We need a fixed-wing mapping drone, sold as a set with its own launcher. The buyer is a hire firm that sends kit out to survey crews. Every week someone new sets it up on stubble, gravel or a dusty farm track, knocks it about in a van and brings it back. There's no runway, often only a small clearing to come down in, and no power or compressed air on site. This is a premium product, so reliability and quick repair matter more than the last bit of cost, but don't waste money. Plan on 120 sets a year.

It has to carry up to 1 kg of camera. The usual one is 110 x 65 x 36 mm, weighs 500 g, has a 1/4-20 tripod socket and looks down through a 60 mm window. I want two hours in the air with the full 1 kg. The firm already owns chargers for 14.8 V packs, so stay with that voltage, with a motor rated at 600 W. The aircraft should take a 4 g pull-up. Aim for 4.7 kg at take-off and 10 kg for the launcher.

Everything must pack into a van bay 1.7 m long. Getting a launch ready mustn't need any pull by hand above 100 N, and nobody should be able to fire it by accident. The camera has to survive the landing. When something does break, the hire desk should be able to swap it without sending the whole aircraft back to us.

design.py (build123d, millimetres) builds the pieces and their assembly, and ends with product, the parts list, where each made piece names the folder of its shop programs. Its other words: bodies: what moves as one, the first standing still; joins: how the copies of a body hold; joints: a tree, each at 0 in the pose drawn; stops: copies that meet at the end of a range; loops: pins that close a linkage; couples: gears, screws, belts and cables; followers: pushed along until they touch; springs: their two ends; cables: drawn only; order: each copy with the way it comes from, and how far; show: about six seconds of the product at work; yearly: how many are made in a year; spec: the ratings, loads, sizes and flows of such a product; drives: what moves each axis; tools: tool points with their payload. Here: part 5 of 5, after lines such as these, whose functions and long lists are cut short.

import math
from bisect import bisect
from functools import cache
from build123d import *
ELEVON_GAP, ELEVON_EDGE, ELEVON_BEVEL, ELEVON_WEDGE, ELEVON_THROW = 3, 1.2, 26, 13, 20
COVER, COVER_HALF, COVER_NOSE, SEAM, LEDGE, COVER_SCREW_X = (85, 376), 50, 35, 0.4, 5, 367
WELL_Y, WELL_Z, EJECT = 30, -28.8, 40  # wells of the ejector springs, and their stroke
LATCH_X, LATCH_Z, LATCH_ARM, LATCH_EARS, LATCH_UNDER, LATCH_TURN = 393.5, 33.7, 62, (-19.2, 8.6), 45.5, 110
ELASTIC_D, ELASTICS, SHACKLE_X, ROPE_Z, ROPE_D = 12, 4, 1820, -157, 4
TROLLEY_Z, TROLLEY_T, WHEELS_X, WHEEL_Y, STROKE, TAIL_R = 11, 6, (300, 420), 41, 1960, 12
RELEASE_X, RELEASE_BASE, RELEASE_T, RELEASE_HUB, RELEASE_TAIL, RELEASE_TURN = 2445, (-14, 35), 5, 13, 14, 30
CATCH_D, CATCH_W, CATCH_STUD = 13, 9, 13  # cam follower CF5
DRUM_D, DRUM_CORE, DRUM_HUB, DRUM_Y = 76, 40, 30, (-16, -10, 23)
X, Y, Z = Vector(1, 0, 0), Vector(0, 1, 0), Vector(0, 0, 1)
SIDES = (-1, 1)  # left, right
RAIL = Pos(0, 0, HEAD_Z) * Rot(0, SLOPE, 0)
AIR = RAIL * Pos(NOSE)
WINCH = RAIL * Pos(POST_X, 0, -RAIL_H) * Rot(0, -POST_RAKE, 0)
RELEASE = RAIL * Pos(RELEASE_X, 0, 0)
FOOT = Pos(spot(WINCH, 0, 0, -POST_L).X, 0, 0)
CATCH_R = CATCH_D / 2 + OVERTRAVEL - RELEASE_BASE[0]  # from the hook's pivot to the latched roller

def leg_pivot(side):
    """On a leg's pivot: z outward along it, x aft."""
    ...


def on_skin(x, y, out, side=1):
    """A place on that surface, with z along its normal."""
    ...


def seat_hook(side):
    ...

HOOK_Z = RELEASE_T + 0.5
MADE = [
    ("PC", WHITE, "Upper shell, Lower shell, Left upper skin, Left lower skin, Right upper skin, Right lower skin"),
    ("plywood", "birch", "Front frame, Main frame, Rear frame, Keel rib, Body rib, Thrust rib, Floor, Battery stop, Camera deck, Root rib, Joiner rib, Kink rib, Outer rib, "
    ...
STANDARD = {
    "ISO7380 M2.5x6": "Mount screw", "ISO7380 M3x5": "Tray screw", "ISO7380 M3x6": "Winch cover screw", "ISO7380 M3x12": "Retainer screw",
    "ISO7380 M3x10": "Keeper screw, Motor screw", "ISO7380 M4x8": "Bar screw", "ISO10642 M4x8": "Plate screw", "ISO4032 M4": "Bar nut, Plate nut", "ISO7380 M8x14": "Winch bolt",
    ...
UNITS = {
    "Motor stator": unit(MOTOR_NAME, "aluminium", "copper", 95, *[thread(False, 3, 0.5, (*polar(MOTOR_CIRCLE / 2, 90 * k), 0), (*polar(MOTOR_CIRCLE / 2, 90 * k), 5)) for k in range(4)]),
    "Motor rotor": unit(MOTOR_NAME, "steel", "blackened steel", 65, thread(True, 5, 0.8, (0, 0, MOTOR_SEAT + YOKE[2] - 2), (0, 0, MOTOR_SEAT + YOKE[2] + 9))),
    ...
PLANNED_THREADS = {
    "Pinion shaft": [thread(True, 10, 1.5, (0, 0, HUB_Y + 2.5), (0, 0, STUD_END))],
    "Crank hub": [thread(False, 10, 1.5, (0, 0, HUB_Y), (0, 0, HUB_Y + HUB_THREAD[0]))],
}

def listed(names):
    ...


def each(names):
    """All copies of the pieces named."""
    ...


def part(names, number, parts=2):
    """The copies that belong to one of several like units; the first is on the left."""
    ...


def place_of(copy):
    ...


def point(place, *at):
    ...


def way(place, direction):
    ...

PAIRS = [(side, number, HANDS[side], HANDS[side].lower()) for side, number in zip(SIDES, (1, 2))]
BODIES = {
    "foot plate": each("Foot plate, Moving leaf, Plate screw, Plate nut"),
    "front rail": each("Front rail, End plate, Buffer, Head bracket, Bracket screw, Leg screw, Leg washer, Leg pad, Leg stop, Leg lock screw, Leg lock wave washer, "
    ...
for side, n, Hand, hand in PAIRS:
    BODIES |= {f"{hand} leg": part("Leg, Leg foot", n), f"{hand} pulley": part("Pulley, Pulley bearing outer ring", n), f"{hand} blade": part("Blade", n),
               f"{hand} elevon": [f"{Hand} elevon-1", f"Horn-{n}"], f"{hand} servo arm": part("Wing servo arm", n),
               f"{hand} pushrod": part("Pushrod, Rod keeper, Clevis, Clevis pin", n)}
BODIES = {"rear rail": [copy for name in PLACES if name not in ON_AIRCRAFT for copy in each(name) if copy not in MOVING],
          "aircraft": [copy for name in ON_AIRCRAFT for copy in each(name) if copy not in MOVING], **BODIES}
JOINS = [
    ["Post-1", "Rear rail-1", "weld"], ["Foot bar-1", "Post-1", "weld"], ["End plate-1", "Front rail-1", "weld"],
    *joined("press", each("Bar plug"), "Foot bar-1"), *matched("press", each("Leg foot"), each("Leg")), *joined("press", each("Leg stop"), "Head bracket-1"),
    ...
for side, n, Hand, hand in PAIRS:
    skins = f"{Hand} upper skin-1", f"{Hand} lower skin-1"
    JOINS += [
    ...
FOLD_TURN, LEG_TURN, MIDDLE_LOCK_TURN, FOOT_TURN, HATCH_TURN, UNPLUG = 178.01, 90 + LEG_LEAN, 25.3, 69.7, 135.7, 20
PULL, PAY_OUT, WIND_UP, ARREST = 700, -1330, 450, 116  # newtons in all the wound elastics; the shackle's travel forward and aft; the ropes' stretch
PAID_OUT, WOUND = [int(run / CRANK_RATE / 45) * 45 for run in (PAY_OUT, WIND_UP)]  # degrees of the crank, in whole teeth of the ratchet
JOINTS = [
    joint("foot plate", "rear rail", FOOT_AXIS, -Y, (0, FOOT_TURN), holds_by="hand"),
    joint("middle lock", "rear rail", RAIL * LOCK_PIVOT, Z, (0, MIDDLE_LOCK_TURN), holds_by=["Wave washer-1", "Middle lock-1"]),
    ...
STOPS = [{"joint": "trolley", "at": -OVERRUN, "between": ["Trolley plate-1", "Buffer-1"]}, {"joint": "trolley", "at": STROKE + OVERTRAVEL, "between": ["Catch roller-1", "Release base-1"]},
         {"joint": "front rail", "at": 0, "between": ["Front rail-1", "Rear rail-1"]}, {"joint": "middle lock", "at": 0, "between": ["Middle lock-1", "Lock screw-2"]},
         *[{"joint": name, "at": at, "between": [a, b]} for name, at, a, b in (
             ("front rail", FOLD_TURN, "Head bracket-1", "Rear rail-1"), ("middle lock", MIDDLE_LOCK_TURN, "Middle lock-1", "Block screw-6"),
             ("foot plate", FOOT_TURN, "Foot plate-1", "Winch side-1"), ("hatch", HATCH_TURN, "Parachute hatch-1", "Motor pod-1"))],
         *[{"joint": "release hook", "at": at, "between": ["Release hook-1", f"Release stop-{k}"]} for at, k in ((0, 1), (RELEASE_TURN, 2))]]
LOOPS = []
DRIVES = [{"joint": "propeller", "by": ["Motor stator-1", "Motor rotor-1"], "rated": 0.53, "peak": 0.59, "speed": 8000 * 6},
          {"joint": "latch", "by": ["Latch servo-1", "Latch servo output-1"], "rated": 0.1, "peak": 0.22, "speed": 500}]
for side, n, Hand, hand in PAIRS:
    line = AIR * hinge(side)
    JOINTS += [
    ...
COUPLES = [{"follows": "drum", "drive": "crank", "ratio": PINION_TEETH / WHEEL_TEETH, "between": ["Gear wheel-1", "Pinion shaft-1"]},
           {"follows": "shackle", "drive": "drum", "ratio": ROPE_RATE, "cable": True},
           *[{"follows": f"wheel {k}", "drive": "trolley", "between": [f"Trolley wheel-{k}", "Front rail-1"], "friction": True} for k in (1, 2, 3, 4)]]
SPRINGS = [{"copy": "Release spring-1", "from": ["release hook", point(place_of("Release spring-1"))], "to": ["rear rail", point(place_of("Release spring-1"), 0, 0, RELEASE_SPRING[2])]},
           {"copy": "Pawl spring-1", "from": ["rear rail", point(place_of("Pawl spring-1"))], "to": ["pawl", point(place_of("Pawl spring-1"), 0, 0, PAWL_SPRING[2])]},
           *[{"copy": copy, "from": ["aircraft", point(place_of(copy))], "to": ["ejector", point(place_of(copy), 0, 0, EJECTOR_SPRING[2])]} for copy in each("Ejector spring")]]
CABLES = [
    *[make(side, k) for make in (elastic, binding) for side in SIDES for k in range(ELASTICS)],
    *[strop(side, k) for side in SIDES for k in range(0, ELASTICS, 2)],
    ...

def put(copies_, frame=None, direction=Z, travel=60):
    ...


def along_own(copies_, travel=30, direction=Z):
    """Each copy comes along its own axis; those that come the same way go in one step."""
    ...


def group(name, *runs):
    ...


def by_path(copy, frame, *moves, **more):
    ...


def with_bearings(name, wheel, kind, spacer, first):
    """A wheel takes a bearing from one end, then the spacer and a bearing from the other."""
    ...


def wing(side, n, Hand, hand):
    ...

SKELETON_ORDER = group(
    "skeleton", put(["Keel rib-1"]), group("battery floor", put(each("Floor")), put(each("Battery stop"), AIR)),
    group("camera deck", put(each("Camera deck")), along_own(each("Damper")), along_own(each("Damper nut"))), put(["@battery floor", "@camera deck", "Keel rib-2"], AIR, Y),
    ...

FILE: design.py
AIRCRAFT_ORDER = group(
    "aircraft", put(each("Lower shell")), put(each("Left bay rim, Right bay rim"), AIR, Z, 120), SKELETON_ORDER, put(["@skeleton"], AIR, Z, 120),
    put(each("Body tape"), AIR, Z, 120), put(each("Pitot"), AIR, -X, 170),
    group("upper half", put(each("Upper shell")), group("cover rim", put(each("Cover rim")), along_own(each("Cover insert"))), put(["@cover rim", "Parachute tub-1"], AIR, -Z, 100),
          along_own(each("Survey antenna, Radio whip")), put(each("Ejector spring, Ejector, Parachute, Parachute hatch"), AIR, Z, 90), put(each("Hatch pin"), AIR, Y, 40)),
    put(["@upper half"], AIR, Z, 130),
    [{"put": each("Latch servo, Latch servo output"), "from": way(AIR, Z), "travel": 40}], along_own(each("Latch servo screw")), put(each("Latch cover"), AIR), along_own(each("Latch cover screw")),
    group("lens ring", put(each("Lens ring")), put(each("Window gasket, Lens window"), AIR)), put(["@lens ring"], AIR, -Z),
    group("motor", put(each("Motor mount")), [{"put": each("Motor stator, Motor rotor"), "from": way(AIR, X), "travel": 80}], along_own(each("Motor screw"))),
    group("motor pod", put(each("Motor pod")), put(each("Speed controller") + ["@motor"], AIR, X, 140), along_own(each("Mount screw"))), put(["@motor pod"], AIR),
    put(each("Autopilot, Survey receiver, Radio, Power board"), AIR, -Z), along_own(each("Board screw"), 60), put(each("Left bay cover, Right bay cover"), AIR, -Z), along_own(each("Bay screw")),
    group("camera", put(each("Camera tray")), put(each("Camera"), AIR, Z, 80), along_own(each("Camera screw"))), put(["@camera"], AIR, Z, 130), along_own(each("Tray screw"), 100),
    put(each("Battery"), AIR, Z, 130), [{"put": each("Battery strap"), "in_place": "threaded"}],
    by_path("Battery plug-1", AIR, (0, -UNPLUG, 0), (0, 0, 60)), along_own(each("Arming plug")),
    by_path("Payload cover-1", AIR, (4, 0, 1), (0, 0, 40), turn={"at": point(AIR * on_skin(COVER[0], 0, 0)), "axis": way(AIR, -Y), "angle": 6}),
    along_own(each("Cover screw")), along_own(each("Latch arm")), along_own(each("Latch arm screw")),
    put(each("Main joiner, Rear joiner"), AIR, -Y, 700), *[put([f"Retainer tongue-{n}"], AIR, Y * side) for side, n, *_ in PAIRS], along_own(part("Retainer screw", 1)),
    *[wing(*pair_) + put([f"@{pair_[3]} wing"], AIR, Y * pair_[0], 180) for pair_ in PAIRS], along_own(part("Retainer screw", 2)),
    group("propeller", put(each("Yoke")), put(each("Blade"), AIR, X), along_own(each("Blade pin"))), put(["@propeller"] + each("Spinner"), AIR, X))

WINCH_ORDER = group(
    "winch", put(["Winch side-1"]), along_own(part("Winch bush", 1)), put(each("Winch back, Winch pin"), WINCH, Y), along_own(part("Side screw, Pin washer", 1)), along_own(part("Pin screw", 1)),
    group("drum", put(each("Drum")), put(each("Drum shaft, Gear wheel"), WINCH, -Y, 90), along_own(each("Gear screw"))),
    group("pinion", put(each("Pinion shaft")), put(["Brake lining-1", "Ratchet-1", "Brake lining-2", "Crank hub-1"], WINCH, Y)),
    put(["@pinion", "@drum"][::-1] + each("Rope roller, Long spacer, Pawl, Short spacer"), WINCH, Y, 90), put(each("Pawl spring"), WINCH, Y),
    group("right winch side", put(["Winch side-2"]), along_own(part("Winch bush", 2))), put(["@right winch side"], WINCH, Y),
    along_own(part("Side screw, Pin washer", 2)), along_own(part("Pin screw", 2)), put(each("Winch cover"), WINCH, (1, 0, 1), 150), along_own(each("Winch cover screw")),
    along_own(each("Shaft cap")), along_own(each("Cap screw")),
    put(each("Crank arm, Crank washer, Crank nut, Stop screw, Crank grip, Grip screw"), WINCH, Y, 110), along_own(each("Grip nut"), 10))

TROLLEY_ORDER = group(
    "trolley", put(each("Trolley plate")), along_own(each("Catch screw, Catch roller")), along_own(each("Catch nut")),
    along_own(each("Elastic post")), along_own(each("Post screw")),
    *[with_bearings(f"wheel {k}", f"Trolley wheel-{k}", "Wheel bearing", f"Wheel spacer-{2 * k - 1}", 2 * k - 1) + put([f"Wheel spacer-{2 * k}", f"@wheel {k}", f"Wheel screw-{k}"], RAIL, -Z)
      for k in (1, 2, 3, 4)],
    along_own(each("Wheel nut")),
    group("seat", put(each("Seat pedestal")), put(each("Seat"), AIR, -X, 250)), put(["@seat"], RAIL), along_own(each("Seat screw"), 80))

FRONT_ORDER = group(
    "front half", put(each("Front rail")), put(each("End plate"), RAIL, -X), along_own(part("Rubber pad", 1)),
    put(["Hinge block-1"], RAIL, X, 90), along_own(part("Block screw", 1)),
    group("head", put(each("Head bracket")), along_own(each("Leg stop"), 40), *[put([f"Leg pad-{n}"], RAIL * leg_pivot(side)) for side, n, *_ in PAIRS],
          *[group(f"{hand} leg", put([f"Leg-{n}"]), along_own([f"Leg foot-{n}"])) + put([f"@{hand} leg"], RAIL * leg_pivot(side)) for side, n, _, hand in PAIRS],
          along_own(each("Leg washer")), along_own(each("Leg screw"), 60), put(each("Leg lock, Leg lock wave washer, Leg lock shim, Leg lock screw"), RAIL, -X)),
    put(["@head"], RAIL, -Z), along_own(each("Bracket screw"), 110), along_own(each("Buffer")), put(each("Pulley axle"), RAIL, Y, 130), along_own(each("Pulley spacer"), 80),
    *[with_bearings(f"{hand} pulley", f"Pulley-{n}", "Pulley bearing", f"Pulley sleeve-{n}", 2 * n - 1) + put([f"@{hand} pulley"], RAIL, Y * side, 80) for side, n, _, hand in PAIRS],
    along_own(each("Axle cap")), along_own(each("Axle screw")), TROLLEY_ORDER, put(["@trolley"], RAIL, X, 1200))

ORDER = [step for run in (
    put(each("Foot bar")), put(each("Post"), WINCH), put(each("Rear rail"), RAIL),
    *[[{"put": part("Fixed leaf, Moving leaf", n), "from": [1, 0, 0], "travel": 40}] for n in (1, 2)], along_own(each("Bar screw")),
    *[by_path(f"Bar nut-{k}", FOOT, (-12, 0, 0), (0, 70 * side, 0)) for k, side in ((2, -1), (1, -1), (3, 1), (4, 1))], along_own(each("Bar plug")),
    group("foot plate", put(each("Foot plate")), along_own(each("Plate screw"))), put(["@foot plate"], FOOT, -Z, 20), along_own(each("Plate nut"), 10),
    put(["Hinge block-2"], RAIL, -X, 90), along_own(part("Block screw, Rubber pad", 2)),
    along_own(each("Brake anchor")), along_own(each("Anchor screw"), 80), along_own(each("Anchor nut")), along_own(each("Keeper screw")),
    group("release", put(each("Release base")), along_own(each("Release stop, Base anchor")), along_own(each("Base screw")), along_own(each("Release shim")),
          group("release hook", put(each("Release hook")), along_own(each("Hook anchor"))), put(["@release hook", "Release screw-1"], RAIL), along_own(each("Release nut"))),
    put(["@release"], RAIL), *[by_path(copy, RAIL, (0, 0, -28), (120, 0, 0)) for copy in each("Base nut")],
    put(each("Release spring"), RAIL), along_own(each("Safety pin")),
    WINCH_ORDER, put(["@winch"], WINCH, X), along_own(each("Winch bolt"), 65),
    FRONT_ORDER, put(["@front half"], RAIL, -X), along_own(each("Fold pin"), 60), along_own(each("Fold washer")), along_own(each("Fold nut")),
    put(["Middle lock-1", "Wave washer-1", "Lock screw-1", "Lock screw-2"], RAIL, Y), put(each("Shackle"), RAIL, -Y),
    AIRCRAFT_ORDER, put(["@aircraft"], RAIL, -X, 400)) for step in run]

product = {
    "name": "Flying-wing mapping drone on its folding elastic catapult",
    "yearly": 120,
    "pieces": {
        **{name: {"folder": name.lower().replace(" ", "_"), "material": material, "finish": finish, **({"threads": PLANNED_THREADS[name]} if name in PLANNED_THREADS else {})}
           for material, finish, names in MADE for name in listed(names)},
        **{name: {"bought": size} for size, names in STANDARD.items() for name in listed(names)},
        **UNITS},
    "bodies": BODIES, "joins": JOINS, "joints": JOINTS, "stops": STOPS, "loops": LOOPS, "couples": COUPLES, "springs": SPRINGS, "drives": DRIVES,
    "followers": [{"joint": "pawl", "between": ["Pawl-1", "Ratchet-1"], "toward": -1}],
    "tools": [{"on": "Camera tray-1", "at": point(place_of("Camera-1")), "payload_kg": 1.0}],
    "cables": CABLES, "order": ORDER,
    "show": [
        {"move": {"safety pin": 30, "arming plug": UNPLUG}, "seconds": 0.2},
        {"move": {"crank": PAID_OUT, "release hook": RELEASE_TURN}, "seconds": 0.8},
        {"move": {"trolley": STROKE}, "seconds": 0.8},
        {"move": {"release hook": 0}, "seconds": 0.2},
        {"move": {"safety pin": 0}, "seconds": 0.2},
        {"move": {"crank": WOUND, "ratchet": WOUND - PAID_OUT, "left elevon": ELEVON_THROW, "right elevon": -ELEVON_THROW}, "seconds": 1.5},
        {"move": {"safety pin": 30}, "seconds": 0.2},
        {"move": {"arming plug": 0, "left elevon": 8, "right elevon": 8}, "seconds": 0.2},
        {"move": {"release hook": RELEASE_TURN}, "seconds": 0.2},
        {"move": {"trolley": 0, "left pulley": 720, "right pulley": 720}, "seconds": 0.5},
        {"move": {"trolley": -ARREST, "aircraft": 300}, "seconds": 0.1},
        {"move": {"trolley": 0, "aircraft": 900}, "seconds": 0.2},
        {"move": {"left blade": 90, "right blade": 90, "propeller": 360}, "seconds": 0.3},
        {"move": {"propeller": 2160, "left elevon": -ELEVON_THROW, "right elevon": ELEVON_THROW}, "seconds": 1.2, "steady": True},
        {"move": {"left blade": 0, "right blade": 0, "left elevon": 0, "right elevon": 0, "latch": LATCH_TURN}, "seconds": 0.4},
        {"move": {"hatch": HATCH_TURN, "ejector": EJECT}, "seconds": 0.3},
        {"move": {"parachute": 200}, "seconds": 0.3}],
    "spec": {"grams": 4700 + 10000, "size": [None, 2300, None], "volts": 14.8, "watts": 600,
             "loads": [{"on": "Release hook-1", "newtons": PULL, "way": way(RAIL, -X), "at": point(RELEASE, -CATCH_R - CATCH_D / 2, 0, HOOK_Z + RELEASE_T / 2)},
                       *[{"on": "Seat pedestal-1", "newtons": 0.4 * PULL, "way": way(RAIL, X), "at": point(AIR * seat_hook(side))} for side in SIDES],
                       *[{"on": copy, "newtons": PULL, "way": way(RAIL, X)} for copy in each("Pulley")], {"joint": "drum", "newton_metres": PULL * (DRUM_CORE + 3 * ROPE_D) / 2000}]},
}
